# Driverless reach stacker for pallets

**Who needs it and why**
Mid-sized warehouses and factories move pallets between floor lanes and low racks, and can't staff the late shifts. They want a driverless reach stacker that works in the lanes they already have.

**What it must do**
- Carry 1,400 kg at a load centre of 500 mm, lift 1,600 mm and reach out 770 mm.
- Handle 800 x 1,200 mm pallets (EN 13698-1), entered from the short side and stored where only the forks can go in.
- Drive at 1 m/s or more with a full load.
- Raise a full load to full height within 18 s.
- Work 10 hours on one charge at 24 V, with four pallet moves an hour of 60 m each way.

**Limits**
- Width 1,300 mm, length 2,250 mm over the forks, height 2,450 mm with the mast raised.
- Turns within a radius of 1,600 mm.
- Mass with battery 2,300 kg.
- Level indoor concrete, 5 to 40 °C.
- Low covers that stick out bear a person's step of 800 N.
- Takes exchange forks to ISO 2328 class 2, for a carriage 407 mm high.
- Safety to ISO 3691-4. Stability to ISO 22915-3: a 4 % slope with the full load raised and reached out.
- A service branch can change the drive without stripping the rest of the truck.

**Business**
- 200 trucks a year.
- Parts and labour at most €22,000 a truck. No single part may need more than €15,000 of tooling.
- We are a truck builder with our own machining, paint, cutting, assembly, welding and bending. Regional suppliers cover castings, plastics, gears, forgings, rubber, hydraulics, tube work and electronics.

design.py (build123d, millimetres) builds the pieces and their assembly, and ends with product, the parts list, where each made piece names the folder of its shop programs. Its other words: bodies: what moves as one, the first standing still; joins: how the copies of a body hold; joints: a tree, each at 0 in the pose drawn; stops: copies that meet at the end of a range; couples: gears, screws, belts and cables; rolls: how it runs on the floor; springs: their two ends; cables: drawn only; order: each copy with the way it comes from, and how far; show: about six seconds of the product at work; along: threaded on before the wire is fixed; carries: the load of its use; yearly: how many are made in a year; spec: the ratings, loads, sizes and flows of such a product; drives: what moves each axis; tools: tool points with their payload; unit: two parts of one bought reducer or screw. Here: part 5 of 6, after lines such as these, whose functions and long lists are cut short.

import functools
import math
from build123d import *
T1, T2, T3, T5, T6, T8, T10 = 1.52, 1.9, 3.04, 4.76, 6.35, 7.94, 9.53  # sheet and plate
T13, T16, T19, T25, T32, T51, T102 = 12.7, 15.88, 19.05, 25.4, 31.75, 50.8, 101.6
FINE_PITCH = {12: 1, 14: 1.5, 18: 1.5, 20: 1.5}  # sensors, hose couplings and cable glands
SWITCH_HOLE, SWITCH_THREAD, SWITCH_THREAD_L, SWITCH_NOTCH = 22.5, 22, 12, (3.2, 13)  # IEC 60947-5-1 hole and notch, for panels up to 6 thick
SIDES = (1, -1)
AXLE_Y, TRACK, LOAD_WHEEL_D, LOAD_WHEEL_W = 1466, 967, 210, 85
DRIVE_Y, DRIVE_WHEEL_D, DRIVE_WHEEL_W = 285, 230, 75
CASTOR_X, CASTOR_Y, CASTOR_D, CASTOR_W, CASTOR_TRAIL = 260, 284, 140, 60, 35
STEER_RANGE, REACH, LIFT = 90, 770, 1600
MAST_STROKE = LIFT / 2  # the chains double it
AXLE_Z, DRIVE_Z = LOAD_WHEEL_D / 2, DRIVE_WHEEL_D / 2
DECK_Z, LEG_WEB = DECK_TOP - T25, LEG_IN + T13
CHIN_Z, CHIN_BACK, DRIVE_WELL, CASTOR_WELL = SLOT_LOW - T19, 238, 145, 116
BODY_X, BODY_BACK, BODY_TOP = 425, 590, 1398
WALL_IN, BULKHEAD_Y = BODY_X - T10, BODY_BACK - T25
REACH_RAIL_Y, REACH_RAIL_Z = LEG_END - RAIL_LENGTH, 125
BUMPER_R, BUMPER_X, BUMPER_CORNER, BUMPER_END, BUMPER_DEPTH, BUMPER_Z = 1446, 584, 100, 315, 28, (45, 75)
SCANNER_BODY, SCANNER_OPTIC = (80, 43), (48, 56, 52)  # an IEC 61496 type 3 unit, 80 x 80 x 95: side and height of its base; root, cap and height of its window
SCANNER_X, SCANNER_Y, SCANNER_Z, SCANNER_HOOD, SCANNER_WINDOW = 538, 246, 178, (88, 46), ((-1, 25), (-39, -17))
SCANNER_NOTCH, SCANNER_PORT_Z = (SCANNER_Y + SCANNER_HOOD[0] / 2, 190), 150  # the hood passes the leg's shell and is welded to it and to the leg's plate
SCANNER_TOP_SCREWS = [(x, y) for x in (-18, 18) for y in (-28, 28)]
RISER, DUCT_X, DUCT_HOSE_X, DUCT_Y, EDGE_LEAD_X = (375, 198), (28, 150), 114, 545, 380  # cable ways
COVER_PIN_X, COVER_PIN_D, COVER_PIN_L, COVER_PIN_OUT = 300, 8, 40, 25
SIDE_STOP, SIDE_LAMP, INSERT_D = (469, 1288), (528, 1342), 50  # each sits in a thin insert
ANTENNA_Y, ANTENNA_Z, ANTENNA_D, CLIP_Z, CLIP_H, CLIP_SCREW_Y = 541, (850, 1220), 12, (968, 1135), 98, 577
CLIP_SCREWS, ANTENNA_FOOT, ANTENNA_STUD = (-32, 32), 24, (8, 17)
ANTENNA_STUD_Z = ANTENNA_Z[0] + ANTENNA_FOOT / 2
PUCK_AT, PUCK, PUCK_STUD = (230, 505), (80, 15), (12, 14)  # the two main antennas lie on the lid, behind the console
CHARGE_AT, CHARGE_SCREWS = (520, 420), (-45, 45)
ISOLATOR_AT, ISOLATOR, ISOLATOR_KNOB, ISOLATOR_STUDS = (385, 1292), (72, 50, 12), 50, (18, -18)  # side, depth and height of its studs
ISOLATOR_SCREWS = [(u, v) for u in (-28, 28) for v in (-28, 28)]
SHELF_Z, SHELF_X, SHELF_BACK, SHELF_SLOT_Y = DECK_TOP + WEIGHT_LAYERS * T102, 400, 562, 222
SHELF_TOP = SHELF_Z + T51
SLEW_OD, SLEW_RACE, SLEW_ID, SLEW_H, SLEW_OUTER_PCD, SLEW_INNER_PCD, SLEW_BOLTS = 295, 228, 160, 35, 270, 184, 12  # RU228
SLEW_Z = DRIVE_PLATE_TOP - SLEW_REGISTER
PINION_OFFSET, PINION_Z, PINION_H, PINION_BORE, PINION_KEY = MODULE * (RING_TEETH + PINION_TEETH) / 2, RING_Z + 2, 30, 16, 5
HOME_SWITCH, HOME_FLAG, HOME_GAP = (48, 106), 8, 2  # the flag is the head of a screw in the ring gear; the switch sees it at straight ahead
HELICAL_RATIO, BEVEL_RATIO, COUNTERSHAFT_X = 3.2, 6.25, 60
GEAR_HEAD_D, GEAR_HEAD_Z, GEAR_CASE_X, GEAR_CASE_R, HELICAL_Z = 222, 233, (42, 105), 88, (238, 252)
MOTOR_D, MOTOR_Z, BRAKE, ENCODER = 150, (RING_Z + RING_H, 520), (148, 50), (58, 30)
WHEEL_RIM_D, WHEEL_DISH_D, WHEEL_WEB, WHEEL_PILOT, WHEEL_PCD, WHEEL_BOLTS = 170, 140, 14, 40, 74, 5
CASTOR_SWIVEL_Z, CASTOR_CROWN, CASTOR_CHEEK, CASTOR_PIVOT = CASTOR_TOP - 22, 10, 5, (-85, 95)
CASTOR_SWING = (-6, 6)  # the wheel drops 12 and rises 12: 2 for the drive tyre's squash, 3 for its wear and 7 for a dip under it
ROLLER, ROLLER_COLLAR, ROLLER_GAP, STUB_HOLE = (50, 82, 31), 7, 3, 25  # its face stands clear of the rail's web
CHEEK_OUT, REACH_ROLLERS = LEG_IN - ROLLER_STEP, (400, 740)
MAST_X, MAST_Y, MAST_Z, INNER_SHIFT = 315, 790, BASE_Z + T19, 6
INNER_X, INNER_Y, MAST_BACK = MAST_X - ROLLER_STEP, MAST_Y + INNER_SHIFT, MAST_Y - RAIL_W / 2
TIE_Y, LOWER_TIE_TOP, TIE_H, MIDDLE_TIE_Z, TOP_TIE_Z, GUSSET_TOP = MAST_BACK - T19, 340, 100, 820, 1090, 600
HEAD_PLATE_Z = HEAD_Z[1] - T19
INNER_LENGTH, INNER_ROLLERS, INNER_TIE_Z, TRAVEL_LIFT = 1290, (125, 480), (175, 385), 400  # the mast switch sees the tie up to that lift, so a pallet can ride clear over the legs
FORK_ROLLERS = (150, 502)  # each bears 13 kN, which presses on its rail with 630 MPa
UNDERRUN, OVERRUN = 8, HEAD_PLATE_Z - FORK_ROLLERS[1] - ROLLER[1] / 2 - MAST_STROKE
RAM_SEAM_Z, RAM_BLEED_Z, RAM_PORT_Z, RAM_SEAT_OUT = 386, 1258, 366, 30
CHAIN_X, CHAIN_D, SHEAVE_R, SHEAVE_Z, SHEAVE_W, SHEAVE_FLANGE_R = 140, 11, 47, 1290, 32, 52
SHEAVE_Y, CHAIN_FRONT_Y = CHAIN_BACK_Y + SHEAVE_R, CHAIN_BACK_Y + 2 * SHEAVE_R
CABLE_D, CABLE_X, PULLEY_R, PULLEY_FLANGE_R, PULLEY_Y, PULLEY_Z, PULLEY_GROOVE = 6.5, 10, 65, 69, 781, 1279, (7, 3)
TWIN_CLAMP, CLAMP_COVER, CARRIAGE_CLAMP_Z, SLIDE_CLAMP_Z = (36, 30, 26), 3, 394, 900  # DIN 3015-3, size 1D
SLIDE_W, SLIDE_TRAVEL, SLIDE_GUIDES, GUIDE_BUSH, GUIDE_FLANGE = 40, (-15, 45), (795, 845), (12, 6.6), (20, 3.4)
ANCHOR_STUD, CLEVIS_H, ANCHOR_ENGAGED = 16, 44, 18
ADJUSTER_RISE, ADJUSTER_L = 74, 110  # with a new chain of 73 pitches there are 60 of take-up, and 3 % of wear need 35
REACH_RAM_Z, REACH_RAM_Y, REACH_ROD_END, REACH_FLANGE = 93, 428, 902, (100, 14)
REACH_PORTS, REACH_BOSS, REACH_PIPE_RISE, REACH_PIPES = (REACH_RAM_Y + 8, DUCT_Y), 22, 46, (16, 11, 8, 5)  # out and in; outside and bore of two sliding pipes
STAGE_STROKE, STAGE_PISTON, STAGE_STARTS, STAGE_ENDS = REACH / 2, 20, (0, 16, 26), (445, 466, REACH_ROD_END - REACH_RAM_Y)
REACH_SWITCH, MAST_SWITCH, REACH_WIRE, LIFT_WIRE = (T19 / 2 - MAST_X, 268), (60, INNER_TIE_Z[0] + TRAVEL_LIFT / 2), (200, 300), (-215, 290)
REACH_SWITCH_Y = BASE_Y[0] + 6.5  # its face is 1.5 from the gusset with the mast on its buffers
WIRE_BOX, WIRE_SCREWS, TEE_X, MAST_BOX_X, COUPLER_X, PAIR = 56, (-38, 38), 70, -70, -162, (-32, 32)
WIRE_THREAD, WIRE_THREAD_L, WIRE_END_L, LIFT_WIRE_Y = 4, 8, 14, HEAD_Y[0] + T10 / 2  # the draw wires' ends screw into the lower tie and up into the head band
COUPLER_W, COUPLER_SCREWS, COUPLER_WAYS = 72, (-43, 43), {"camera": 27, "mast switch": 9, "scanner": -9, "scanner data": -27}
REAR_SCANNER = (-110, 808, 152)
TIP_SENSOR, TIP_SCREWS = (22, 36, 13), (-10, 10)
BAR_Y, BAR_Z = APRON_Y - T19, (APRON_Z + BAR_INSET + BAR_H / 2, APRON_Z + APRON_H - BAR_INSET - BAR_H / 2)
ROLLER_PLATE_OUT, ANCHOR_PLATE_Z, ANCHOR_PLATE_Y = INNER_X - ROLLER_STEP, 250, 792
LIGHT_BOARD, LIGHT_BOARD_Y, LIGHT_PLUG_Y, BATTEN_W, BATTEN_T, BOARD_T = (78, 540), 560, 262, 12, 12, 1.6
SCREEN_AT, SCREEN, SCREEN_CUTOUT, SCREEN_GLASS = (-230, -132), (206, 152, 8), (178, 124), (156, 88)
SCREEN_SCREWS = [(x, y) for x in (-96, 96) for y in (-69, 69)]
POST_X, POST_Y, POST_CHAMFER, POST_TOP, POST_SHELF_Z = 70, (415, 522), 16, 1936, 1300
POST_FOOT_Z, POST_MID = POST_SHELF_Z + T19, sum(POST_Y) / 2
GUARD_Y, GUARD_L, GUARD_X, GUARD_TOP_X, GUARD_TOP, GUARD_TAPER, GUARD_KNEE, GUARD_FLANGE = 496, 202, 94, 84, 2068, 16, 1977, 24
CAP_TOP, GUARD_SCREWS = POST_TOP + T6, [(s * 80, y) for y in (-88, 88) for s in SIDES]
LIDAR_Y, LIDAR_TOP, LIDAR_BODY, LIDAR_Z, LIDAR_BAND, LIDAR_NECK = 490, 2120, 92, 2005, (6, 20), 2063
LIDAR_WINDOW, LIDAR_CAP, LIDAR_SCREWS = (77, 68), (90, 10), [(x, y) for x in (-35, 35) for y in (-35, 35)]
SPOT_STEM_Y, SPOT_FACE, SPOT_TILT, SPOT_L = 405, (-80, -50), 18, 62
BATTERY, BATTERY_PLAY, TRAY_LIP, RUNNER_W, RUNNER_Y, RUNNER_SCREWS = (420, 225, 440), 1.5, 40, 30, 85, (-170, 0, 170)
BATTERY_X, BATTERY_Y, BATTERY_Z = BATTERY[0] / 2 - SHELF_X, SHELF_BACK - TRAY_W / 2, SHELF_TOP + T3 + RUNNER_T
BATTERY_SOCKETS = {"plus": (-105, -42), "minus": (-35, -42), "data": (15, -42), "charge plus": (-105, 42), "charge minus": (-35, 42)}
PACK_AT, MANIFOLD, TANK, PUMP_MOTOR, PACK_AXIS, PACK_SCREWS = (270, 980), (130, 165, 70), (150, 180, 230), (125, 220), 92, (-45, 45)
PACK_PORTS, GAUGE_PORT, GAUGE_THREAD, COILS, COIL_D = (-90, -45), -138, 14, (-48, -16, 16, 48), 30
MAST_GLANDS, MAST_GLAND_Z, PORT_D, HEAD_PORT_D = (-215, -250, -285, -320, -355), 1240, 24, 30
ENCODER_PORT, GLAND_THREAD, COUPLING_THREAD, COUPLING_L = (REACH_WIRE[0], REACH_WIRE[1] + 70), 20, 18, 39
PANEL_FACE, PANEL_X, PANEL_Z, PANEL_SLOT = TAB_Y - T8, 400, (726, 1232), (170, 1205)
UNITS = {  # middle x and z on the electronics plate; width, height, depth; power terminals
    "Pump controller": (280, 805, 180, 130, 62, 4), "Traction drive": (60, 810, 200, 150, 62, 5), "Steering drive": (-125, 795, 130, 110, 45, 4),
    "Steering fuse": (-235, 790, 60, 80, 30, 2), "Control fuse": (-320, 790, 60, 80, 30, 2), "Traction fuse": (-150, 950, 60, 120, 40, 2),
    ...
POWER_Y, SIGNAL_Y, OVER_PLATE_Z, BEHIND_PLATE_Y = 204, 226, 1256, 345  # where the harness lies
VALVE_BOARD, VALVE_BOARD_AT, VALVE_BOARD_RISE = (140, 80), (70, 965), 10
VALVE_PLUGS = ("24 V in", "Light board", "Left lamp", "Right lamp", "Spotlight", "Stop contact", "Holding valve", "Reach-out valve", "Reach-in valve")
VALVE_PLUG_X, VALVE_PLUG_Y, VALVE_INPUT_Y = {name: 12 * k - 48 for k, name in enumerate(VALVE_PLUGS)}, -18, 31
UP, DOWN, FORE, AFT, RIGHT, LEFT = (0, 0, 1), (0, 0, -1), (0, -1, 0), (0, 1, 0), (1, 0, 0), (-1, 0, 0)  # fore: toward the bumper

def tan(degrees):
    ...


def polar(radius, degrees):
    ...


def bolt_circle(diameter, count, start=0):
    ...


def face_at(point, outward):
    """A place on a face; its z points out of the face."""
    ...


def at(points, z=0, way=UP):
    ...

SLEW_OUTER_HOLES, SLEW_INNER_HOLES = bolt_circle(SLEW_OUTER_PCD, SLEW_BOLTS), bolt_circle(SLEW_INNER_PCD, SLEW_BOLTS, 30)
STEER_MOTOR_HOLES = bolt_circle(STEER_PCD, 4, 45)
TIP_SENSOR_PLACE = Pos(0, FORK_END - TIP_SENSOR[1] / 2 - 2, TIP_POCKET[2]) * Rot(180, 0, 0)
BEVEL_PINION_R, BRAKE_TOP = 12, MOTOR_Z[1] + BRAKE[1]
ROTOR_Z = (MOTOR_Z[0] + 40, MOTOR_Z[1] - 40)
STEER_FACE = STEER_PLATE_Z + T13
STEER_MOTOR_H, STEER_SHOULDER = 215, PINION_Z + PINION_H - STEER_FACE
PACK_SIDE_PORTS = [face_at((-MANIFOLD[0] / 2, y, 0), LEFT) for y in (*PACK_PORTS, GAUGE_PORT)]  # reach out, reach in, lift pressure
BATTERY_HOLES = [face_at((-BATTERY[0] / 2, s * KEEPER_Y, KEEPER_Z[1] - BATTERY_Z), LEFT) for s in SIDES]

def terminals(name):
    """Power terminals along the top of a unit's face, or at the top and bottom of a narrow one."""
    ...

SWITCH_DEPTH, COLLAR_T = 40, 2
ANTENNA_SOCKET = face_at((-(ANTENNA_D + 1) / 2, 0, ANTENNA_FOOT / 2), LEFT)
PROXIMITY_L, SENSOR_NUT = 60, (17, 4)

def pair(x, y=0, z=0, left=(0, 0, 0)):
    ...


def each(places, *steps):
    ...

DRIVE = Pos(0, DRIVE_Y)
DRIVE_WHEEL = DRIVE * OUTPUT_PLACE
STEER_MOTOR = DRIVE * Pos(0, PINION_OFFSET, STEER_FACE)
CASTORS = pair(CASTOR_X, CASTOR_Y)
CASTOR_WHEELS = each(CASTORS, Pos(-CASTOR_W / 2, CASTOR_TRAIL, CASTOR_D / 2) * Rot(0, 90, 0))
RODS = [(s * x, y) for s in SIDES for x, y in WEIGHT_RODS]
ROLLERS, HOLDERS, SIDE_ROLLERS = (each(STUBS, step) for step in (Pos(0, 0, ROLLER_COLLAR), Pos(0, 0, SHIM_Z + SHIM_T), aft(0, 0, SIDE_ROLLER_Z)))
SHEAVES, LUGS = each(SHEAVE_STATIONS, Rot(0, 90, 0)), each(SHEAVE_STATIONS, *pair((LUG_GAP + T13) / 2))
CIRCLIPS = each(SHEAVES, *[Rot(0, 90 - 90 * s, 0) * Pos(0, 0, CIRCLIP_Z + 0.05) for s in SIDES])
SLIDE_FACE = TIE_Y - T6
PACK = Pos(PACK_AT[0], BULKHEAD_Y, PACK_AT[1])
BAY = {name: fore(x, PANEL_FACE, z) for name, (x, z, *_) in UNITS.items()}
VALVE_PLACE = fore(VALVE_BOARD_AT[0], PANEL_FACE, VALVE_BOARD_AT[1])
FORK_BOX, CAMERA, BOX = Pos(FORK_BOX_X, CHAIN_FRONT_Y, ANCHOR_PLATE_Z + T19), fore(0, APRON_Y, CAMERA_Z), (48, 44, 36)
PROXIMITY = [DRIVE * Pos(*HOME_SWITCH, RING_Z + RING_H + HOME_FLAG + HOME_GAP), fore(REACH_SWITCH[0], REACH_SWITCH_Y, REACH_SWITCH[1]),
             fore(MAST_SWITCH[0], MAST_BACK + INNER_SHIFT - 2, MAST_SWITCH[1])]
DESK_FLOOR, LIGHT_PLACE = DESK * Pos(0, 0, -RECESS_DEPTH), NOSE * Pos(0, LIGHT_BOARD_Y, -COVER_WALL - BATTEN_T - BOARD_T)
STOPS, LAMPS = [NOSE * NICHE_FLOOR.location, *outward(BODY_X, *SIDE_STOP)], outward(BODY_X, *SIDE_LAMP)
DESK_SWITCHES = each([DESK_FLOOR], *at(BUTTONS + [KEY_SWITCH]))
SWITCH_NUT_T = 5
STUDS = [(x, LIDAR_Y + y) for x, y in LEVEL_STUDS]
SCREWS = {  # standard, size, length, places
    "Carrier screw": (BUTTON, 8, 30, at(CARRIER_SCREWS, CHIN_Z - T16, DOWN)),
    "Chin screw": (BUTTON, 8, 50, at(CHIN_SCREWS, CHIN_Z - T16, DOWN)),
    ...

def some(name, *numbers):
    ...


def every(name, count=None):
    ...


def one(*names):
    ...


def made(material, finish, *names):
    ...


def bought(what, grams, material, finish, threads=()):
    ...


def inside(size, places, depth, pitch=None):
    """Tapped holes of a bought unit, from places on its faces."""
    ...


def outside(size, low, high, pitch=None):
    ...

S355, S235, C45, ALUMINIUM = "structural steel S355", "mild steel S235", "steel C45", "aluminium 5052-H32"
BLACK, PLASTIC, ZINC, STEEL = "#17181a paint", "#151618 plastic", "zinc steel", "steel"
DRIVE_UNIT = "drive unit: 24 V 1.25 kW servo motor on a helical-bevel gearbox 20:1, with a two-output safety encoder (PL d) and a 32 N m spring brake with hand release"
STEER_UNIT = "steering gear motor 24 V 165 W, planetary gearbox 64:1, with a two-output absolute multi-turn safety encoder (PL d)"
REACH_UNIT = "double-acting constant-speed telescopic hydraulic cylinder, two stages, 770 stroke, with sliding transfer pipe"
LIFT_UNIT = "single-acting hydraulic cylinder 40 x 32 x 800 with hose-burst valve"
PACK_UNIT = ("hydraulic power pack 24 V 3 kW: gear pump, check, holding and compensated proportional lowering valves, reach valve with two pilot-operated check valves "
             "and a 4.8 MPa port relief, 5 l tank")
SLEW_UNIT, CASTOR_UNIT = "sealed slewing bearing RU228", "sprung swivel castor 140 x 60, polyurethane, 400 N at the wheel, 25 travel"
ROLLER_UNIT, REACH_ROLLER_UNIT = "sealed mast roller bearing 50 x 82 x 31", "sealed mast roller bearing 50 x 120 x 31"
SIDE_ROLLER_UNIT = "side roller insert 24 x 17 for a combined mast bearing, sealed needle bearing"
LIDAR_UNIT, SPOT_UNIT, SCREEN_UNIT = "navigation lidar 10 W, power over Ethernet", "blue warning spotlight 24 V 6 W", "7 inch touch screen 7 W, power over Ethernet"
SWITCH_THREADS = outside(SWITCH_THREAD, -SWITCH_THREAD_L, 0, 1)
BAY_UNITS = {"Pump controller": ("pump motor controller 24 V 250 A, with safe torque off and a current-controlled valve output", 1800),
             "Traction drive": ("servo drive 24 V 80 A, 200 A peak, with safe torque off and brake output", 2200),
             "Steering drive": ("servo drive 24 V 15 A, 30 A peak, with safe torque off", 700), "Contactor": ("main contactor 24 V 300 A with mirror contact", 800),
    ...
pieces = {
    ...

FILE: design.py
    **made("PA12", PLASTIC, "Antenna clip"),
    **made("alloy steel 42CrMo4", "blackened steel", "Ring gear", "Pinion", "Sheave pin"),
    **made("aluminium 6061-T6", "#4a4848 paint", "Hub cap"),
    **made("aluminium 6061-T6", "aluminium", "Level spacer", "Console spacer", "Cable pulley"),
    **made(ALUMINIUM, "aluminium", "Electronics plate"),
    **made(ALUMINIUM, "#c3c7cb paint", "Corner panel right", "Corner panel left"),
    **made(ALUMINIUM, "#58595b paint", "Badge"),
    **made("ABS", PLASTIC, "Front cover", "Console", "Cover lug", "Board batten"),
    **made("acrylic", "#10e8f4 plastic", "Strip lens", "Dot lens"),
    **made("FR4", "green plastic", "Light board", "Valve board"),
    **{name: {"bought": f"{standard} M{size}x{length}", "finish": ZINC if name == "Side plate screw" else "blackened steel"}
       for name, (standard, size, length, _) in SCREWS.items()},
    **{name: bought(what, grams, "aluminium", "#55595e paint") for name, (what, grams) in BAY_UNITS.items()},
    "Weight washer": {"bought": "ISO7089 M20"}, "Weight nut": {"bought": "ISO4032 M20"}, "Anchor nut": {"bought": "ISO4032 M12"}, "Level nut": {"bought": "ISO4032 M6"},
    "Flange washer": {"bought": "ISO7089 M5"}, "Guard nut": {"bought": "ISO7040 M5"},
    "Cover pin": {"bought": f"ISO2338 {COVER_PIN_D}x{COVER_PIN_L}"},
    "Grommet": bought("rubber grommet for a 24 hole, 25 long", 6, "rubber EPDM", "black rubber"),
    "Head grommet": bought("rubber grommet for a 30 hole, 5 long", 3, "rubber EPDM", "black rubber"),
    "Short grommet": bought("rubber grommet for a 24 hole, 13 long", 4, "rubber EPDM", "black rubber"),
    "Shelf edging": bought("rubber lining strip 50 wide with a lip, cut to length", 80, "rubber EPDM", "black rubber"),
    "Plate edging": bought("rubber edge strip for 8 plate, cut to length", 16, "rubber EPDM", "black rubber"),
    "Cable gland": bought("cable gland M20 x 1.5 that clamps 7 to 13", 12, "PA6", PLASTIC, outside(GLAND_THREAD, -10, 0, FINE_PITCH[GLAND_THREAD])),
    "Pinion washer": bought("mudguard washer 6.4 x 22 x 2", 5, STEEL, ZINC),
    "Board standoff": bought("hexagon pillar M3 x 10, male and female", 2, "brass", "brass", outside(3, -6, 0) + inside(3, [Pos(0, 0, VALVE_BOARD_RISE)], 7)),
    "Bumper": {**bought("safety edge 30 x 28 with switch strip and snap-in foot, made up to the curve", 1100, "rubber EPDM", "black rubber"), "flexible": True},
    "Bumper rail": bought("black aluminium C-rail 25 x 10 for the safety edge, bent and drilled by its maker", 450, "aluminium", BLACK),
    "Buffer": bought("polyamide end buffer 30 x 22 with counterbore", 15, "PA6", PLASTIC),
    "Cover pad": bought("rubber pad 60 x 12 x 9", 8, "rubber EPDM", "black rubber"),
    "Scanner": bought("safety laser scanner 24 V 4 W, IEC 61496 type 3, PL d, 3 m protective field: two safe outputs, field-select inputs, Ethernet, pigtails with M12 plugs",
                      800, "aluminium", "#26272a paint", inside(5, at(SCANNER_TOP_SCREWS, 0, DOWN), 10)),
    "Load tyre": bought("polyurethane tread 210 x 85, 95 Shore A, cast onto the hub by a wheel maker", 1350, "polyurethane", "#c4b81c plastic"),
    "Drive tyre": bought("polyurethane tread 230 x 75, 93 Shore A, cast onto the hub by a wheel maker", 1700, "polyurethane", "#c4b81c plastic"),
    "Wheel bearing inner": bought("ball bearing 6208 2RS", 130, STEEL, STEEL), "Wheel bearing outer": bought("ball bearing 6208 2RS", 240, STEEL, STEEL),
    "Sheave bearing inner": bought("double-row ball bearing 3305 2RS", 120, STEEL, STEEL), "Sheave bearing outer": bought("double-row ball bearing 3305 2RS", 230, STEEL, STEEL),
    "Reach roller inner": bought(REACH_ROLLER_UNIT, 300, STEEL, STEEL), "Reach roller": bought(REACH_ROLLER_UNIT, 1700, STEEL, STEEL),
    "Roller inner": bought(ROLLER_UNIT, 130, STEEL, STEEL), "Roller": bought(ROLLER_UNIT, 560, STEEL, STEEL),
    "Side roller holder": bought(SIDE_ROLLER_UNIT, 130, STEEL, STEEL), "Side roller": bought(SIDE_ROLLER_UNIT, 50, STEEL, STEEL),
    "Roller shim": bought("shim for a side roller insert, 2 thick, from a set in steps of 0.5", 28, STEEL, STEEL),
    "Circlip": {**bought("circlip DIN 471 25 x 1.2", 2, "spring steel", "blackened steel"), "flexible": True},
    "Pin shim": bought("shim ring DIN 988 25 x 35 x 1, from a set of 0.2, 0.5 and 1", 4, STEEL, STEEL),
    "Twin clamp": bought("twin clamp DIN 3015-3 size 1D for two 6.5 cables, with cover plate", 45, "PA6", PLASTIC),
    "Tensioner spring": bought("extension spring 2 x 18 with two eyes, 310 free, 0.31 N/mm, 9 N initial tension", 165, "spring steel", ZINC),
    "Castor plate": bought(CASTOR_UNIT, 1500, STEEL, ZINC), "Castor fork": bought(CASTOR_UNIT, 2100, STEEL, ZINC),
    "Castor arm": bought(CASTOR_UNIT, 900, STEEL, ZINC), "Castor spring": bought(CASTOR_UNIT, 220, "spring steel", ZINC),
    "Castor wheel": bought(CASTOR_UNIT, 2900, STEEL, "#c4b81c plastic"),
    "Slewing outer": bought(SLEW_UNIT, 6600, STEEL, STEEL), "Slewing inner": bought(SLEW_UNIT, 4800, STEEL, STEEL),
    "Gear case": bought(DRIVE_UNIT, 19000, "cast iron", "#3c4146 paint", inside(10, at(SLEW_INNER_HOLES, SLEW_Z), 16.5)),
    "Traction stator": bought(DRIVE_UNIT, 10000, "aluminium", "aluminium"), "Traction rotor": bought(DRIVE_UNIT, 4500, STEEL, STEEL),
    "Traction brake": bought(DRIVE_UNIT, 4500, STEEL, ZINC), "Traction encoder": bought(DRIVE_UNIT, 200, "aluminium", PLASTIC),
    "Countershaft": bought(DRIVE_UNIT, 900, STEEL, STEEL),
    "Output shaft": bought(DRIVE_UNIT, 3800, STEEL, STEEL, inside(10, at(bolt_circle(WHEEL_PCD, WHEEL_BOLTS), WHEEL_WEB / 2, DOWN), 17)),
    "Steering motor": bought(STEER_UNIT, 3600, "aluminium", "#3c4146 paint", inside(6, at(STEER_MOTOR_HOLES, 0, DOWN), 14)),
    "Steering shaft": bought(STEER_UNIT, 200, STEEL, STEEL, inside(6, at([(0, 0)], STEER_SHOULDER - PINION_H + 0.5, DOWN), 18)),
    "Proximity switch": bought("flush inductive safety switch M12 24 V, range 4 mm, PL d, two safe outputs", 30, "brass", "chrome", outside(12, 0, PROXIMITY_L - 10, 1)),
    "Sensor nut": bought("lock nut M12 x 1, 17 across flats", 4, "brass", "chrome", inside(12, [Pos(0, 0, SENSOR_NUT[1])], SENSOR_NUT[1], 1)),
    "Pallet sensor": bought("photoelectric pallet sensor M12 24 V", 30, "brass", "chrome", outside(12, 0, PROXIMITY_L - 10, 1)),
    "Reach barrel": bought(REACH_UNIT, 5600, STEEL, BLACK), "Reach sleeve": bought(REACH_UNIT, 3400, STEEL, "chrome"),
    "Reach rod": bought(REACH_UNIT, 1150, STEEL, "chrome", inside(12, [Pos(0, 0, REACH_ROD_END - REACH_RAM_Y)], 26)),
    "Lift barrel": bought(LIFT_UNIT, 6200, STEEL, BLACK), "Lift rod": bought(LIFT_UNIT, 6800, STEEL, "chrome", inside(12, [Pos(0, 0, HEAD_PLATE_Z)], 28)),
    "Chain anchor": bought("leaf chain anchor bolt M12 for BL544", 170, STEEL, ZINC, outside(12, -ANCHOR_ENGAGED, ANCHOR_STUD)),
    "Chain adjuster": bought("leaf chain adjusting bolt M12 x 110 for BL544", 240, STEEL, ZINC, outside(12, ADJUSTER_RISE - ADJUSTER_L, ADJUSTER_RISE)),
    "Fork": bought("forged fork arm 120 x 40 x 1100, ISO 2328 class 2A, quenched and tempered, tested to ISO 2330, with sensor pocket and cable channel", 61000,
                   "alloy steel 42CrMo4", BLACK, inside(4, each([TIP_SENSOR_PLACE], *at([(0, y) for y in TIP_SCREWS])), 12)),
    "Tip sensor": bought("photoelectric distance sensor 24 V", 25, "ABS", PLASTIC),
    "Pallet camera": bought("depth camera 5 W, power over Ethernet", 300, "aluminium", BLACK),
    "Junction box": bought("CANopen input module 24 V with keyed M12 sockets, passes bus and supply on", 120, "PA6", "#e0b020 plastic"),
    "Coupler block": bought("block of four separate M12 feed-through couplers", 160, "PA6", "#e0b020 plastic"),
    "Hose tee": bought("hydraulic tee block G3/8", 450, STEEL, ZINC),
    "Draw-wire encoder": bought("absolute draw-wire encoder 24 V, 2 m, CAN", 350, "aluminium", "aluminium"),
    "Wire end": bought("swivelling M4 end fitting for an encoder's draw wire", 4, "stainless steel", STEEL, outside(WIRE_THREAD, -WIRE_THREAD_L, 0)),
    "Manifold": bought(PACK_UNIT, 5000, "aluminium", "aluminium", inside(10, [face_at((x, 0, 0), AFT) for x in PACK_SCREWS], 20)
                       + inside(COUPLING_THREAD, [face_at((0, 0, 0), AFT), *PACK_SIDE_PORTS[:2]], 14, FINE_PITCH[COUPLING_THREAD])
                       + inside(GAUGE_THREAD, PACK_SIDE_PORTS[2:], 14, FINE_PITCH[GAUGE_THREAD])),
    "Pressure sensor": bought("pressure transducer 25 MPa 24 V, M14 x 1.5", 80, STEEL, STEEL, outside(GAUGE_THREAD, -12, 0, FINE_PITCH[GAUGE_THREAD])),
    "Hose coupling": bought("long straight stud coupling M18 x 1.5 for a DN 8 hose", 110, STEEL, ZINC, outside(COUPLING_THREAD, -12, 0, FINE_PITCH[COUPLING_THREAD])),
    "Valve coils": bought(PACK_UNIT, 1100, STEEL, PLASTIC), "Oil tank": bought(PACK_UNIT, 5200, "HDPE", "#e8e6dc plastic"),
    "Pump motor": bought(PACK_UNIT, 13000, STEEL, "#3c4146 paint"),
    "Battery": bought("lithium iron phosphate battery 24 V 180 Ah, 250 A, with CAN management, protection, thermistors, handle and lifting eyes", 58000, STEEL,
                      "#2d4f7c paint", inside(8, BATTERY_HOLES, 16)),
    "Isolator": bought("lockable battery isolator 300 A with covered studs", 450, "PA6", "#c81c1c plastic", inside(5, at(ISOLATOR_SCREWS), 10)),
    "Charging block": bought("charging contact block 24 V 100 A", 370, "PA6", PLASTIC),
    "Lidar base": bought(LIDAR_UNIT, 550, "aluminium", "#3a3b3d paint", inside(5, at(LIDAR_SCREWS, 0, DOWN), 10)),
    "Lidar status ring": bought(LIDAR_UNIT, 20, "PC", "#4cf08a plastic"),
    "Lidar window": bought(LIDAR_UNIT, 200, "PC", "#f01818 plastic"), "Lidar cap": bought(LIDAR_UNIT, 50, "PC", "#2c2d30 plastic"),
    "Spotlight": bought(SPOT_UNIT, 380, "aluminium", "#232426 paint", inside(6, [Pos()], 14)), "Spotlight lens": bought(SPOT_UNIT, 5, "PC", "#0a0c14 plastic"),
    "Screen": bought(SCREEN_UNIT, 600, "ABS", "#2a2b2e plastic", inside(3, at(SCREEN_SCREWS, 0, DOWN), 6)), "Screen glass": bought(SCREEN_UNIT, 40, "glass", "#1c1e22 plastic"),
    "Push button": bought("push button 22 mm 24 V", 40, "zinc", "#4a4c50 paint", SWITCH_THREADS),
    "Key switch": bought("key switch 22 mm 24 V", 60, "zinc", "#4a4c50 paint", SWITCH_THREADS),
    "Stop button": bought("emergency stop button 22 mm, two channels, pull to release", 60, "PA6", "#e81c1c plastic", SWITCH_THREADS),
    "Stop collar": bought("emergency stop collar 56 mm", 5, "PC", "#f0dc1e plastic"),
    "Side lamp": bought("green signal lamp 22 mm 24 V 1 W", 50, "PC", "#55f590 plastic", SWITCH_THREADS),
    "Ring nut": bought("knurled ring nut M22 x 1", 4, "zinc", ZINC, inside(SWITCH_THREAD, [Pos(0, 0, SWITCH_NUT_T)], SWITCH_NUT_T, 1)),
    "Antenna": bought("rod antenna with elbow foot, 12 x 370, for the short-range service radio", 60, "ABS", "#303134 plastic",
                      [{**inside(ANTENNA_STUD[0], [ANTENNA_SOCKET], -ANTENNA_STUD[1], 0.75)[0], "male": True}]),
    "Antenna nut": {"bought": "ISO4035 M8x0.75"},
    "Lid antenna": bought("low-profile dual-band wireless LAN antenna 80 x 15 for a metal roof, stud M12 x 1", 90, "ABS", PLASTIC, outside(PUCK_STUD[0], -PUCK_STUD[1], 0, 1)),
    "Lid antenna nut": bought("lock nut M12 x 1, 17 across flats", 4, "brass", "chrome", inside(PUCK_STUD[0], [Pos(0, 0, SENSOR_NUT[1])], SENSOR_NUT[1], 1)),
}
# Tightened to 83 N m, the drive wheel's screws pass the brake's torque by friction. The castors' are the same screw, at 48 N m, so that the two can't be mixed up.
for name in ("Drive wheel screw", "Castor screw"):
    pieces[name]["bought"] += " 12.9"
pieces["Deck"]["threads"] = inside(20, at(RODS, T25), T25)
pieces["Top tie"]["threads"] = inside(12, pair(CHAIN_X, T19 / 2, TIE_H / 2), ANCHOR_ENGAGED + 8)
pieces["Post cap"]["threads"] = inside(6, at([(x, y - GUARD_Y) for x, y in STUDS], T6), T6)

# ---------------------------------------------------------------- what moves as one
def roller_rings(k):
    """Inner and outer ring on stub k; the first four are the reach carriage's."""
    return [f"Reach roller inner-{k}", f"Reach roller-{k}"] if k <= 4 else [f"Roller inner-{k - 4}", f"Roller-{k - 4}"]


def roller_seats(first):
    return [name for k in range(first, first + 4) for name in (f"Roller stub-{k}", roller_rings(k)[0], f"Roller shim-{k}", f"Side roller holder-{k}",
                                                                *some("Holder screw", 2 * k - 1, 2 * k))]


HEAD_WHEELS = {1: "Sheave-1", 2: "Sheave-2", 3: "Cable pulley-1"}
bodies = {
    "frame": [],
    "drive unit": one("Slewing inner", "Ring gear", "Gear case", "Traction stator", "Traction brake", "Traction encoder", "Home flag screw") + every("Ring gear screw"),
    "drive wheel": one("Output shaft", "Drive hub", "Drive tyre") + every("Drive wheel screw"),
    "countershaft": one("Countershaft"),
    "rotor": one("Traction rotor"),
    "pinion": one("Steering shaft", "Pinion", "Pinion washer", "Pinion screw"),
    "reach sleeve": one("Reach sleeve"),
    "tensioner": one("Tensioner slide", "Twin clamp", "Twin clamp screw") + ["Guide bush-4", "Guide screw-4"],
    "outer mast": one("Carriage base", "Rod bracket", "Scanner shelf", "Lower tie", "Middle tie", "Top tie", "Reach rod", "Rod bush", "Reach rod screw", "Hose tee",
                      "Junction box", "Coupler block", "Wire end")
    + [c for name in ("Carriage cheek", "Outer rail", "Mast gusset", "Ram seat", "Ram pad", "Ram strap", "Lift barrel", "Chain anchor", "Anchor nut") for c in every(name, 2)]
    + roller_seats(1) + every("Strap rib", 4) + every("Strap screw") + every("Mast fitting screw") + every("Rear scanner screw")
    + ["Scanner-3", "Proximity switch-3", "Sensor nut-3", "Draw-wire encoder-2", "Tensioner spring-1"] + every("Guide bush", 3) + every("Guide screw", 3),
    "inner mast": one("Inner rail right", "Inner rail left", "Inner tie", "Mast head plate", "Mast head band") + every("Lift rod", 2) + every("Lift rod screw")
    + every("Sheave lug", 4) + every("Pulley lug", 2) + every("Pin shim", 12)
    + every("Sheave pin", 3) + every("Sheave bearing inner", 3) + every("Sheave spacer", 6) + every("Circlip", 6)
    + roller_seats(5) + some("Buffer", 5, 6) + some("Buffer screw", 5, 6) + ["Wire end-2"],
    "fork carriage": one("Apron", "Carriage bar", "Top carriage bar", "Anchor plate", "Pallet sensor", "Pallet camera")
    + ["Junction box-2", "Sensor nut-4", "Twin clamp-2", "Twin clamp screw-2"] + every("Carriage fitting screw") + every("Tip sensor screw")
    + [c for name in ("Roller plate", "Fork", "Tip sensor", "Fork lock screw", "Fork stop screw", "Chain adjuster") for c in every(name, 2)]
    + some("Anchor nut", 3, 4, 5, 6) + roller_seats(9),
    **{f"load wheel {k}": [f"{name}-{k}" for name in ("Load hub", "Load tyre", "Hub cap")] + some("Wheel bearing outer", 2 * k - 1, 2 * k)
       + some("Hub cap screw", 3 * k - 2, 3 * k - 1, 3 * k) for k in (1, 2)},
    **{f"castor {k}": some("Castor fork", k) for k in (1, 2)},
    **{f"castor arm {k}": some("Castor arm", k) for k in (1, 2)},
    **{f"castor wheel {k}": some("Castor wheel", k) for k in (1, 2)},
    **{f"sheave {k}": [wheel, f"Sheave bearing outer-{k}"] for k, wheel in HEAD_WHEELS.items()},
    **{f"roller {k}": roller_rings(k)[1:] for k in range(1, len(ROLLERS) + 1)},
    **{f"side roller {k}": some("Side roller", k) for k in range(1, len(ROLLERS) + 1)},
}


def hinge(name, parent, place, moves=None, **more):
    return {"name": name, "type": "hinge", "on": parent, "moves": moves or name, "at": tuple(place.position), "axis": tuple(Plane(place).z_dir), **more}


def slide(name, parent, moves, point, axis, travel, start=0):
    return {"name": name, "type": "slide", "on": parent, "moves": moves, "at": point, "axis": axis, "range": [start, travel]}


CARRIERS = [body for body in ("outer mast", "inner mast", "fork carriage") for _ in range(4)]

joints = [
    hinge("steering", "frame", DRIVE * Pos(0, 0, SLEW_Z + SLEW_H / 2), "drive unit", range=[-STEER_RANGE, STEER_RANGE]),
    hinge("traction", "drive unit", DRIVE_WHEEL, "drive wheel"),
    slide("reach", "frame", "outer mast", (0, sum(REACH_ROLLERS) / 2, REACH_RAIL_Z), AFT, REACH),
    slide("lift", "outer mast", "inner mast", (0, MAST_Y, sum(INNER_ROLLERS) / 2), UP, MAST_STROKE),
    slide("forks", "inner mast", "fork carriage", (0, INNER_Y, sum(FORK_ROLLERS) / 2), UP, LIFT - MAST_STROKE + OVERRUN, -UNDERRUN),
    slide("reach sleeve", "frame", "reach sleeve", (0, BODY_BACK, REACH_RAM_Z), AFT, STAGE_STROKE),
    # The two cables hold the tensioner up against its spring.
    {**slide("tensioner", "outer mast", "tensioner", (0, TIE_Y - T6 / 2, MIDDLE_TIE_Z), UP, SLIDE_TRAVEL[1], SLIDE_TRAVEL[0]), "holds_by": "load"},
    hinge("pinion", "frame", STEER_MOTOR),
    hinge("countershaft", "drive unit", DRIVE * Pos(COUNTERSHAFT_X, 0, HELICAL_Z[0])),
    hinge("rotor", "drive unit", DRIVE * Pos(0, 0, ROTOR_Z[0])),
    *[hinge(f"load wheel {k}", "frame", Pos(s * TRACK / 2, AXLE_Y, AXLE_Z) * Rot(0, 90, 0)) for k, s in enumerate(SIDES, 1)],
    # The castors' springs take only 400 N each, so the drive wheel keeps 230 kg at full reach with 1400 kg, and bears 1490 at most.
    # Over a dip a castor's wheel drops; when the truck leans, its arm meets the stop.
    *[hinge(f"castor {k}", "frame", p * Pos(0, 0, CASTOR_SWIVEL_Z)) for k, p in enumerate(CASTORS, 1)],
    *[hinge(f"castor arm {k}", f"castor {k}", p * face_at((0, *CASTOR_PIVOT), RIGHT), range=list(CASTOR_SWING)) for k, p in enumerate(CASTORS, 1)],
    *[hinge(f"castor wheel {k}", f"castor arm {k}", p * Pos(0, 0, CASTOR_W / 2)) for k, p in enumerate(CASTOR_WHEELS, 1)],
    *[hinge(f"sheave {k}", "inner mast", p) for k, p in enumerate(SHEAVES, 1)],
    *[hinge(f"roller {k}", body, p * Pos(0, 0, ROLLER[2] / 2)) for k, (body, p) in enumerate(zip(CARRIERS, ROLLERS), 1)],
    *[hinge(f"side roller {k}", body, p) for k, (body, p) in enumerate(zip(CARRIERS, SIDE_ROLLERS), 1)],
]

# ---------------------------------------------------------------- joins
# The welds are MAG fillets; those of the switch inserts, and of the stubs in the inner rails, are ground flush. Their beads are left off
HANDS, WALLS, HOODS = {1: "right", 2: "left"}, {1: "Side wall-1", 2: "Side wall left-1"}, {1: "Scanner hood-1", 2: "Scanner hood left-1"}
welds = [("Deck-1", "Bulkhead-1"), ("Skirt-1", "Chin plate-1"), ("Post shelf-1", "Bulkhead-1"),
         ("Lower tie-1", "Carriage base-1"), ("Rod bracket-1", "Carriage base-1"), ("Scanner shelf-1", "Lower tie-1"), ("Mast head band-1", "Mast head plate-1"),
         ("Post front-1", "Post back-1"), ("Post front-1", "Post foot-1"), ("Post front-1", "Post cap-1"), ("Post front-1", "Post collar-1"),
         *[(name, "Apron-1") for name in one("Anchor plate", "Carriage bar", "Top carriage bar")], *[(lug, "Skirt-1") for lug in every("Nose lug", 4)],
         *[(lug, "Mast head plate-1") for lug in every("Sheave lug", 4) + every("Pulley lug", 2)]]
for k, hand in HANDS.items():
    shell, inner = f"Leg shell {hand}-1", f"Inner rail {hand}-1"
    welds += [(f"{a}-{k}", f"{b}-{k}") for a, b in (("Reach rail", "Leg plate"), ("Load axle", "Leg plate"), ("Leg sole", "Leg plate"), ("Leg end", "Leg plate"),
                                                    ("Hood cheek", "Hood band"), ("Hood lug", "Hood band"), ("Mast gusset", "Outer rail"),
                                                    ("Ram seat", "Outer rail"), ("Ram seat", "Carriage cheek"), ("Ram pad", "Outer rail"), ("Chin lug", "Leg plate"),
                                                    ("Scanner guard", "Guard block"))]
    welds += [(f"{a}-{k}", f"{b}-1") for a, b in (("Leg plate", "Deck"), ("Leg end", "Deck"), ("Slot liner", "Chin plate"),
                                                  ("Guard block", "Bumper carrier"), ("Carriage cheek", "Carriage base"),
                                                  ("Carriage cheek", "Lower tie"), ("Outer rail", "Carriage base"), ("Outer rail", "Lower tie"), ("Outer rail", "Middle tie"),
                                                  ("Outer rail", "Top tie"), ("Mast gusset", "Carriage base"), ("Roller plate", "Anchor plate"),
                                                  ("Roller plate", "Carriage bar"), ("Roller plate", "Top carriage bar"))]
    welds += [(shell, f"{name}-{k}") for name in ("Leg plate", "Leg sole", "Leg end")] + [(HOODS[k], shell), (HOODS[k], f"Leg plate-{k}")]
    welds += [(inner, "Inner tie-1"), (inner, "Mast head plate-1")]
    welds += [(name, WALLS[k]) for name in ("Deck-1", "Bulkhead-1", f"Console bracket-{k}", f"Cover arm-{k}", *some("Plate tab", k, k + 2), *some("Switch insert", k, k + 2))]
    welds += [(rib, f"Ram strap-{k}") for rib in some("Strap rib", 2 * k - 1, 2 * k)]
    welds += [(stub, host) for n, host in ((0, f"Carriage cheek-{k}"), (4, inner), (8, f"Roller plate-{k}")) for stub in some("Roller stub", n + k, n + k + 2)]
presses = [("Grommet-1", "Bulkhead-1"), ("Grommet-2", "Deck-1"), ("Grommet-3", "Deck-1"), ("Head grommet-1", "Steady plate-1"),
           ("Short grommet-1", "Leg plate-1"), ("Short grommet-2", "Leg plate-2"), ("Short grommet-3", WALLS[2]), *[(f"Cover pin-{k + 2}", f"Cover arm-{k}") for k in HANDS],
           ("Shelf edging-1", "Battery shelf-1"), *[(edging, "Electronics plate-1") for edging in every("Plate edging", 2)],
           *[(f"Sheave bearing outer-{k}", wheel) for k, wheel in HEAD_WHEELS.items()],
           *[(f"Wheel bearing outer-{k}", f"Load hub-{(k + 1) // 2}") for k in (1, 2, 3, 4)], *[(pin, "Deck-1") for pin in every("Cover pin", 2)]]
clipped = [("Bumper-1", "Bumper rail-1")] + [(f"Circlip-{k}", f"Sheave pin-{(k + 1) // 2}") for k in range(1, len(CIRCLIPS) + 1)]
on_the_cover = one("Corner panel right", "Corner panel left", "Badge", "Strip lens", "Dot lens") + every("Board batten", 2) + every("Cover lug", 4)
treads = [("Drive tyre-1", "Drive hub-1"), *[(f"Load tyre-{k}", f"Load hub-{k}") for k in HANDS]]
# The aluminium panels lie on an elastic adhesive 0.5 thick, which lets the ABS grow with the heat; it is drawn as a thin line
glued = [("Cover pad-1", "Skirt-1"), *treads, *[(name, "Front cover-1") for name in on_the_cover]]


# ---------------------------------------------------------------- cables, hoses and chains
def lead(diameter, finish, *way):
    """A cable through corners, each rounded to 3.5 diameters. A name among them says which body the next ones are on."""
    body, corners = "frame", []
    for item in way:
        if isinstance(item, str):
            body = item
        elif not corners or (Vector(item) - corners[-1][1]).length > 0.01:
            corners.append((body, Vector(item)))
    ways = [(b[1] - a[1]) for a, b in zip(corners, corners[1:])]
    through = [(*corners[0], ways[0])]
    for k, ((body, corner), before, after) in enumerate(zip(corners[1:], ways, ways[1:])):
        room = min(before.length * (0.49 if k else 0.95), after.length * (0.49 if k < len(ways) - 2 else 0.95))
        cut = min(max(3.5 * diameter, 15) * tan(before.get_angle(after) / 2), room)
        through += [(body, corner - before.normalized() * cut, before), (body, corner + after.normalized() * cut, after)] if cut > 0.5 else [(body, corner, after)]
    through.append((*corners[-1], ways[-1]))
    return {"d": diameter, "finish": finish, "through": [[body, tuple(point), tuple(heading.normalized())] for body, point, heading in through]}


def terminal(name, k):
    return tuple((BAY[name] * Pos(*terminals(name)[k], UNITS[name][4])).position)


def socket(name, x=0):
    return tuple((BAY[name] * Pos(x, 22 - UNITS[name][3] / 2, UNITS[name][4])).position)


SAFE_PORTS = ("24 V", "controller", "pump off", "traction off", "steering off", "valves", "home", "reach", "right stop", "nose stop", "left stop", "bumper", "right scanner",
              "rear scanner", "mast", "speed", "angle", "left scanner", "brake", "Second contactor", "Contactor")


def safe(port):
    return socket("Safety relay", 90 - 9 * SAFE_PORTS.index(port))


def plug(name=None):
    """On the valve board: one of the row, or the controller's."""
    x, y = (VALVE_PLUG_X[name], VALVE_PLUG_Y) if name else (0, VALVE_INPUT_Y)
    return tuple((VALVE_PLACE * Pos(x, y, VALVE_BOARD_RISE + BOARD_T)).position)


def battery(name, z=None):
    """A socket on the battery's lid, or a point above it."""
    x, y = BATTERY_SOCKETS[name]
    return BATTERY_X + x, BATTERY_Y + y, z or BATTERY_Z + BATTERY[2] + 16


def out(point, y):
    return [point, (point[0], y, point[2])]


def patch(diameter, finish, a, b, y):
    return lead(diameter, finish, *out(a, y), *out(b, y)[::-1])


def behind(place, depth=SWITCH_DEPTH, room=28):
    """The way into the back of a fitting."""
    return [tuple((place * Pos(0, 0, -d)).position) for d in (depth + room, depth)]


def over_the_plate(start, x, y=SIGNAL_Y):
    return [*out(start, y), (x, y, OVER_PLATE_Z), (x, BEHIND_PLATE_Y, OVER_PLATE_Z)]


def through_the_slot(start, x, y=SIGNAL_Y):
    return [*out(start, y), (x, y, SLOT_Z), (x, BEHIND_PLATE_Y, SLOT_Z)]


def under_the_shelf(start, x, z, y=POWER_Y):
    return [*out(start, y), (x, y, SHELF_TOP + 30), (x, y, z)]


def down_the_riser(start, side, dx, dy, z):
    x, y = side * (RISER[0] + dx), RISER[1] + dy
    return [*out(start, SIGNAL_Y), (x, SIGNAL_Y, 900), (x, y, SHELF_TOP + 10), (x, y, z)]


def to_the_mast(start, k, x, z=MIDDLE_TIE_Z):
    """Through gland k and a hanging loop, which opens as the mast reaches out, to the face of a box on the middle tie."""
    gland, low = MAST_GLANDS[k], LOOP_Z + 12 * k
    return [*over_the_plate(start, -170 - 12 * k), (gland, BATTERY_Y + 50, MAST_GLAND_Z), (gland, LOOP_Y, MAST_GLAND_Z), (gland, LOOP_Y, low), "outer mast",
            (x, LOOP_Y, low), (x, LOOP_Y, z), (x, TIE_Y - BOX[2], z)]


def over_a_sheave(x, y=SHEAVE_Y, z=SHEAVE_Z, radius=SHEAVE_R):
    return [["inner mast", (x, y + polar(radius, a).X, z + polar(radius, a).Y), (0, *tuple(polar(1, a - 90))[:2])] for a in (180, 135, 90, 45, 0)]


def to_the_forks(finish, start, x, low, end):
    """From under a box on the middle tie through a slack loop, the tensioner's clamp, over the pulley and through the carriage's clamp."""
    half, rear, front = TWIN_CLAMP[1] / 2, SLIDE_FACE - TWIN_CLAMP[2] / 2, BAR_Y - TWIN_CLAMP[2] / 2
    cable = lead(CABLE_D, finish, "outer mast", (start, HOSE_Y, BOX_LOW), (start, HOSE_Y, low), "tensioner", (x, HOSE_Y, low), (x, rear, SLIDE_CLAMP_Z - 2 * half),
                 (x, rear, SLIDE_CLAMP_Z + half))
    clamped = [((x, front, CARRIAGE_CLAMP_Z + s * half), DOWN) for s in SIDES]
    return {**cable, "through": cable["through"] + over_a_sheave(x, PULLEY_Y, PULLEY_Z, PULLEY_R) + [["fork carriage", *point] for point in clamped + end]}


RED, DARK, ORANGE, GREY, GREEN, YELLOW, HOSE = "red rubber", "black rubber", "orange rubber", "grey rubber", "green rubber", "yellow rubber", "black rubber"
SLOT_Z, ISOLATOR_X, REAR_LEAD_Z = PANEL_SLOT[1], sum(ISOLATOR[1:]) - WALL_IN, REAR_SCANNER[2] - 24
PACK_Y, PACK_SIDE, PUMP_TOP = BULKHEAD_Y - PACK_AXIS, PACK_AT[0] - MANIFOLD[0] / 2, PACK_AT[1] + MANIFOLD[2] / 2 + PUMP_MOTOR[1] + 12
BOX_Y, BOX_LOW, LOOP_Y, LOOP_Z = TIE_Y - 22, MIDDLE_TIE_Z - BOX[1] / 2, 645, 430
FORK_BOX_Z, RAM_PORT, COIL_Y = ANCHOR_PLATE_Z + T19 + 20, (MAST_Y - 39, RAM_PORT_Z), BULKHEAD_Y - MANIFOLD[1] - 28
ISOLATOR_IN, ISOLATOR_OUT = ((ISOLATOR_AT[0] + y, ISOLATOR_AT[1]) for y in ISOLATOR_STUDS)
HOSE_Y, REACH_PORT_Z, COUPLED = BOX_Y - 6, REACH_RAM_Z + REACH_PIPE_RISE, {way: COUPLER_X + x for way, x in COUPLER_WAYS.items()}

# Supply rails
#   24 V power: battery (180 Ah, 250 A) > isolator > 250 A fuse > two contactors in series, on 50 mm2. From there 200 A fuse > pump controller (170 A) on 35 mm2;
#     100 A fuse > traction drive (80 A, 200 A peak) on 25 mm2; 30 A fuse > steering drive (15 A) on 6 mm2. The truck only creeps while it lifts, which keeps the sum under 250 A.
#     The drives precharge from the supply in their bus lead, and the contactors close after that.
#   24 V control: main fuse > 20 A fuse > converter (12 A), which the key switch turns on > branch breaker > robot controller (2 A), network switch (4 A), safety relay (4 A),
#     valve board (3 A). The breaker limits a short to its branch's current and opens that branch alone; on the valve board each output has a resettable fuse as well.
#   Charging: side contacts > the battery's charging port, 100 A, 25 mm2. The battery keeps that port dead until a charger is docked.
# Motors and brake: traction motor and encoder on the traction drive, and the brake on its brake output through the brake relay; steering motor and its absolute encoder on the
#   steering drive, so the steering needs no search at start; pump motor and proportional lowering valve on the pump controller; drives and battery on the controller's CAN.
# Valves and lights, on the valve board, which the robot controller switches: light board, side lamps and spotlight; and behind the stop contact the holding and reach valves.
# Sensors: lidar, screen and camera (all fed by it) and the scanners' data on the network switch, each on its own port; reach encoder, pressure sensor, console buttons and
#   the three antennas on the robot controller. One trunk with 24 V and CAN runs from the controller to the mast's input module (lift encoder) and on to the carriage's
#   (pallet sensor, fork-tip sensors). The leads of the rear scanner, the mast switch and the camera pass the coupler block.
# Stop circuit (ISO 3691-4, PL d): three stop buttons, the bumper and the safe outputs of the three scanners, which it also feeds > safety relay > safe torque off of the
#   three drives, both contactors, the brake relay (these three are read back) and the valve board's stop contact. The motors are then dead and the valves shut. The brake
#   relay opens both of the brake's leads, so the spring brake closes whatever the traction drive does.
# Safe speed and fields: the safety relay reads speed and direction from the traction encoder, the steering angle from the steering encoder and the home switch, and the mast's
#   place from the reach and mast switches. It picks each scanner's field by two-channel lines in that scanner's yellow lead, and stops a truck that is too fast for the field.
#   Mast drawn in and forks under 400 (a pallet rides at 350): full speed. The laden truck stops in 1 m from 1.5 m/s, with 0.2 s of response. The field reaches 1.3 m beyond the bumper, and forks first
#     2.7 m from the rear scanner, under the carried load, which is 1.3 m beyond the end of a 1200 pallet.
#   Mast out or forks higher, which is on level floor at a rack: 0.3 m/s. The drive tyre may then bear only 230 kg and brake with 1 kN, and the truck stops in 0.17 m.
#   The short fields that let it into a pallet, a rack or the charger are allowed at 0.3 m/s only.
# Oil: tank > pump (relief at 16 MPa) > reach valve, whose middle position passes the oil on > check valve > coupling > tee > both lift cylinders.
#   Holding valve and proportional valve let it back to the tank, at any speed down to a creep, whatever the load. Either reach coil sends the oil to the reach cylinder instead;
#   its speed and force are the same all along the stroke, and the controller slows the pump before the buffers. Pilot-operated check valves hold it wherever it stops.
#   The pressure sensor weighs the load: over 1400 kg, or over 1150 kg on a 1200 long pallet, the controller neither lifts nor reaches out.
# The leads plug into their units, and each lead or hose is drawn as one strand without its plug or fitting
cables = [
    lead(13, RED, battery("plus"), battery("plus", ISOLATOR_AT[1]), (ISOLATOR_X, *ISOLATOR_IN)),
    lead(13, RED, *through_the_slot(terminal("Main fuse", 0), -250, SIGNAL_Y - 4)[:-1], (-250, ISOLATOR_OUT[0], SLOT_Z), (-250, *ISOLATOR_OUT), (ISOLATOR_X, *ISOLATOR_OUT)),
    lead(13, DARK, *through_the_slot(terminal("Pump controller", 1), battery("minus")[0], POWER_Y - 4)[:-1], battery("minus", SLOT_Z), battery("minus")),
    patch(13, RED, terminal("Main fuse", 1), terminal("Contactor", 0), POWER_Y + 1),
    patch(13, RED, terminal("Contactor", 1), terminal("Second contactor", 0), POWER_Y),
    patch(11, RED, terminal("Second contactor", 1), terminal("Pump fuse", 0), POWER_Y),
    patch(11, RED, terminal("Pump fuse", 1), terminal("Pump controller", 0), POWER_Y),
    patch(9, RED, terminal("Second contactor", 1), terminal("Traction fuse", 0), POWER_Y + 10),
    patch(9, RED, terminal("Traction fuse", 1), terminal("Traction drive", 0), POWER_Y + 10),
    patch(9, DARK, terminal("Pump controller", 1), terminal("Traction drive", 1), POWER_Y - 14),
    patch(5, RED, terminal("Second contactor", 1), terminal("Steering fuse", 0), SIGNAL_Y),
    patch(5, RED, terminal("Steering fuse", 1), terminal("Steering drive", 0), SIGNAL_Y),
    patch(5, DARK, terminal("Traction drive", 1), terminal("Steering drive", 1), SIGNAL_Y),
    patch(5, RED, terminal("Main fuse", 1), terminal("Control fuse", 0), SIGNAL_Y),
    patch(5, RED, terminal("Control fuse", 1), terminal("Converter", 0), SIGNAL_Y),
    patch(5, DARK, terminal("Pump controller", 1), terminal("Converter", 1), SIGNAL_Y),
    *[lead(11, colour, *through_the_slot(terminal("Pump controller", k), x, POWER_Y + 4), (x, BEHIND_PLATE_Y, PUMP_TOP + 50), (PACK_AT[0] + dx, PACK_Y, PUMP_TOP + 50),
           (PACK_AT[0] + dx, PACK_Y, PUMP_TOP)) for colour, k, x, dx in ((RED, 2, 222, -20), (DARK, 3, 245, 20))],
    *[lead(9, colour, battery(name), battery(name, SLOT_Z), (battery(name)[0] + 40, DUCT_Y + dy, SLOT_Z), (DUCT_X[0] + 12, DUCT_Y + dy, SLOT_Z),
           (DUCT_X[0] + 12, DUCT_Y + dy, CHARGE_AT[1]), (-BODY_X - T19, DUCT_Y + dy, CHARGE_AT[1])) for colour, name, dy in ((RED, "charge plus", 5), (DARK, "charge minus", -5))],
    lead(5, GREY, *through_the_slot(socket("Robot controller", -95), battery("data")[0]), battery("data", SLOT_Z), battery("data")),
    *[lead(9, ORANGE, *under_the_shelf(terminal("Traction drive", k), x, SHELF_Z - 35), (x, 160, SHELF_Z - 70), "drive unit", (x, 160, MOTOR_Z[1] - 13),
           (x, DRIVE_Y - math.sqrt(MOTOR_D ** 2 / 4 - x ** 2), MOTOR_Z[1] - 13))
      for k, x in ((2, -24), (3, -10), (4, 4))],
    *[lead(5, colour, *under_the_shelf(start, x, SHELF_Z - 22, SIGNAL_Y), (x, 180, SHELF_Z - 22), "drive unit", (0, 180, z), (0, DRIVE_Y - radius, z))
      for colour, start, x, z, radius in ((GREY, socket("Brake relay", -14), -78, MOTOR_Z[1] + 20, BRAKE[0] / 2),
                                          (GREY, socket("Traction drive", -55), -64, BRAKE_TOP + 8, ENCODER[0] / 2),
                                          (YELLOW, safe("speed"), -50, BRAKE_TOP + 22, ENCODER[0] / 2))],
    *[lead(d, colour, *under_the_shelf(start, x, SHELF_Z - 28, SIGNAL_Y - 10), (x, DRIVE_Y + PINION_OFFSET + dy, SHELF_Z - 28), (0, DRIVE_Y + PINION_OFFSET + dy, SHELF_Z - 28),
           (0, DRIVE_Y + PINION_OFFSET + dy, STEER_FACE + STEER_MOTOR_H))
      for d, colour, start, x, dy in ((7, ORANGE, terminal("Steering drive", 2), -92, -14), (5, GREY, socket("Steering drive", -20), -104, 0),
                                      (5, YELLOW, safe("angle"), -116, 14))],
    lead(4, YELLOW, *under_the_shelf(safe("home"), 90, SHELF_Z - 20, SIGNAL_Y), (90, DRIVE_Y + HOME_SWITCH[1], SHELF_Z - 20),
         (HOME_SWITCH[0], DRIVE_Y + HOME_SWITCH[1], MOTOR_Z[1]), *behind(PROXIMITY[0], -PROXIMITY_L, -30)),
    *[patch(5, GREY, a, b, SIGNAL_Y) for a, b in (
        (socket("Converter", -40), socket("Branch breaker", 40)), (socket("Branch breaker", 20), socket("Robot controller", 90)),
        (socket("Branch breaker", 0), socket("Network switch", 40)), (socket("Branch breaker", -40), safe("24 V")), (socket("Branch breaker", -20), plug("24 V in")),
        (socket("Robot controller", 80), socket("Pump controller", 30)), (socket("Pump controller", -30), socket("Traction drive", 50)),
        (socket("Traction drive", -10), socket("Steering drive", 10)), (socket("Traction drive", -40), socket("Brake relay", 14)),
        (socket("Robot controller", -75), socket("Network switch", 30)), (socket("Robot controller", -65), plug()), (socket("Robot controller", -55), safe("controller")),
        (socket("Robot controller", -45), socket("Sounder")))],
    # the stop circuit
    *[patch(4, YELLOW, safe(port), end, SIGNAL_Y) for port, end in (
        ("pump off", socket("Pump controller", -55)), ("traction off", socket("Traction drive", 20)), ("steering off", socket("Steering drive", 35)),
        ("valves", plug("Stop contact")), ("brake", socket("Brake relay")),
        *[(name, (UNITS[name][0] + 24, PANEL_FACE - UNITS[name][4] + 8, UNITS[name][1])) for name in ("Contactor", "Second contactor")])],
    lead(5, YELLOW, *out(safe("nose stop"), SIGNAL_Y + 12), *behind(STOPS[0], SWITCH_DEPTH - COLLAR_T)),
    *[lead(5, YELLOW, *over_the_plate(safe(f"{hand} stop"), s * 150), (s * 150, SIDE_STOP[0] - 60, SIDE_STOP[1] + 40 * (s < 0)),
           *behind(stop, SWITCH_DEPTH - COLLAR_T, 18)) for s, hand, stop in zip(SIDES, HANDS.values(), STOPS[1:])],
    lead(4, YELLOW, *down_the_riser(safe("bumper"), 1, -6, -2, DECK_Z - 30), (EDGE_LEAD_X, CHIN_BACK + 22, DECK_Z - 40), (EDGE_LEAD_X, CHIN_BACK + 22, BUMPER_Z[0] + 1),
         (EDGE_LEAD_X, AXLE_Y - math.sqrt((BUMPER_R - BUMPER_DEPTH) ** 2 - EDGE_LEAD_X ** 2), BUMPER_Z[0] + 1)),
    *[lead(6, colour, *down_the_riser(start, s, dx, dy, z), (s * (RISER[0] + dx), SCANNER_Y, z), (s * (SCANNER_X - SCANNER_BODY[0] / 2), SCANNER_Y, z))
      for s, hand in zip(SIDES, HANDS.values()) for colour, start, dx, dy, z in ((GREEN, socket("Network switch", 10 + 10 * s), 2, -2, SCANNER_PORT_Z - 4),
                                                                                 (YELLOW, safe(f"{hand} scanner"), 0, 5, SCANNER_PORT_Z + 4))],
    # post, console and lights
    lead(6, GREEN, *over_the_plate(socket("Network switch", 10), -40), (0, POST_MID, OVER_PLATE_Z), (0, POST_MID, LIDAR_Z)),
    lead(4, DARK, *over_the_plate(plug("Spotlight"), 40), (14, POST_MID, OVER_PLATE_Z), (14, POST_MID, CAP_TOP + 16), (14, SPOT_STEM_Y - 33, CAP_TOP + 16),
         (14, SPOT_STEM_Y - 33, POST_TOP - 10)),
    lead(6, GREEN, *over_the_plate(socket("Network switch", -10), -135), *behind(DESK_FLOOR * Pos(*SCREEN_AT), 32, 30)),
    *[lead(4, GREY, *over_the_plate(start, 190 + 12 * k), *behind(switch, room=20))
      for k, (start, switch) in enumerate(zip([*[socket("Robot controller", x) for x in (10, 20, 30)], socket("Converter", 20)], DESK_SWITCHES))],
    *[lead(4, DARK, *over_the_plate(plug(name), s * 120), (s * 130, SIDE_LAMP[0], OVER_PLATE_Z), (s * 160, *SIDE_LAMP), *behind(lamp))
      for s, name, lamp in zip(SIDES, ("Right lamp", "Left lamp"), LAMPS)],
    lead(4, DARK, *out(plug("Light board"), SIGNAL_Y), *behind(LIGHT_PLACE * Pos(0, LIGHT_PLUG_Y), 0, 35)),
    lead(3, DARK, *over_the_plate(socket("Robot controller", 50), 238), (238, ANTENNA_Y + 14, OVER_PLATE_Z), (WALL_IN - 60, ANTENNA_Y + 14, OVER_PLATE_Z),
         (WALL_IN - 16, ANTENNA_Y + 14, SLOT_Z - 40), (WALL_IN - 16, ANTENNA_Y + 14, ANTENNA_STUD_Z + 50), (WALL_IN - 17, ANTENNA_Y + 2, ANTENNA_STUD_Z),
         (BODY_X - ANTENNA_STUD[1], ANTENNA_Y, ANTENNA_STUD_Z)),
    *[lead(3, DARK, *over_the_plate(socket("Robot controller", 65 + 5 * s), s * 95), (s * PUCK_AT[0], PUCK_AT[1], OVER_PLATE_Z + 10),
           (s * PUCK_AT[0], PUCK_AT[1], BODY_TOP + T2 - PUCK_STUD[1])) for s in SIDES],
    # power pack and reach
    *[lead(5, DARK, *through_the_slot(start, 112 + 12 * k), (PACK_AT[0] + x, BEHIND_PLATE_Y, SLOT_Z - 70), (PACK_AT[0] + x, COIL_Y, PACK_AT[1] + 60),
           (PACK_AT[0] + x, COIL_Y, PACK_AT[1] + COIL_D / 2)) for k, (x, start) in enumerate(zip(COILS, [*map(plug, VALVE_PLUGS[-3:]), socket("Pump controller")]))],
    lead(5, GREY, *through_the_slot(socket("Robot controller", -35), 100), (100, BULKHEAD_Y + GAUGE_PORT, SLOT_Z - 70),
         *behind(PACK * PACK_SIDE_PORTS[2], -54, -50)),
    lead(5, GREY, *over_the_plate(socket("Robot controller", -25), 70), (70, DUCT_Y, OVER_PLATE_Z), (70, DUCT_Y, ENCODER_PORT[1]), (REACH_WIRE[0], DUCT_Y - 8, ENCODER_PORT[1]),
         (REACH_WIRE[0], BODY_BACK + 30, ENCODER_PORT[1]), (REACH_WIRE[0], BODY_BACK + 30, REACH_WIRE[1] + WIRE_BOX / 2)),
    lead(4, YELLOW, *over_the_plate(safe("reach"), 56), (56, DUCT_Y - 6, OVER_PLATE_Z), (56, DUCT_Y - 6, REACH_SWITCH[1]),
         (REACH_SWITCH[0], DUCT_Y - 6, REACH_SWITCH[1]), (REACH_SWITCH[0], REACH_SWITCH_Y - PROXIMITY_L, REACH_SWITCH[1])),
    *[lead(10, HOSE, (PACK_SIDE - COUPLING_L, BULKHEAD_Y + y, PACK_AT[1]), (x, BULKHEAD_Y + y, PACK_AT[1]), (x, BULKHEAD_Y + y, PACK_AT[1] - 90), (x, DUCT_Y, SHELF_TOP + 50),
           (x, DUCT_Y, REACH_PORT_Z), (x, port, REACH_PORT_Z), (REACH_BOSS / 2, port, REACH_PORT_Z))
      for x, y, port in zip((DUCT_HOSE_X + 14, DUCT_HOSE_X - 14), PACK_PORTS, REACH_PORTS)],
    # to the mast: the trunk, the leads of camera, mast switch and rear scanner, and the lift hose
    lead(9, DARK, *to_the_mast(socket("Robot controller", -5), 0, MAST_BOX_X)),
    *[lead(7, colour, *to_the_mast(start, k, x)) for k, (x, colour, start) in enumerate(zip(COUPLED.values(), (GREEN, YELLOW, YELLOW, GREEN), (
        socket("Network switch", -30), safe("mast"), safe("rear scanner"), socket("Network switch", -20))), 1)],
    lead(13, HOSE, (PACK_AT[0], BULKHEAD_Y + COUPLING_L, PACK_AT[1]), (PACK_AT[0], LOOP_Y + 8, PACK_AT[1]), (PACK_AT[0] - 30, LOOP_Y - 16, LOOP_Z), "outer mast",
         (TEE_X + 10, LOOP_Y - 16, LOOP_Z), (TEE_X, LOOP_Y - 16, MIDDLE_TIE_Z), (TEE_X, TIE_Y - BOX[2], MIDDLE_TIE_Z)),
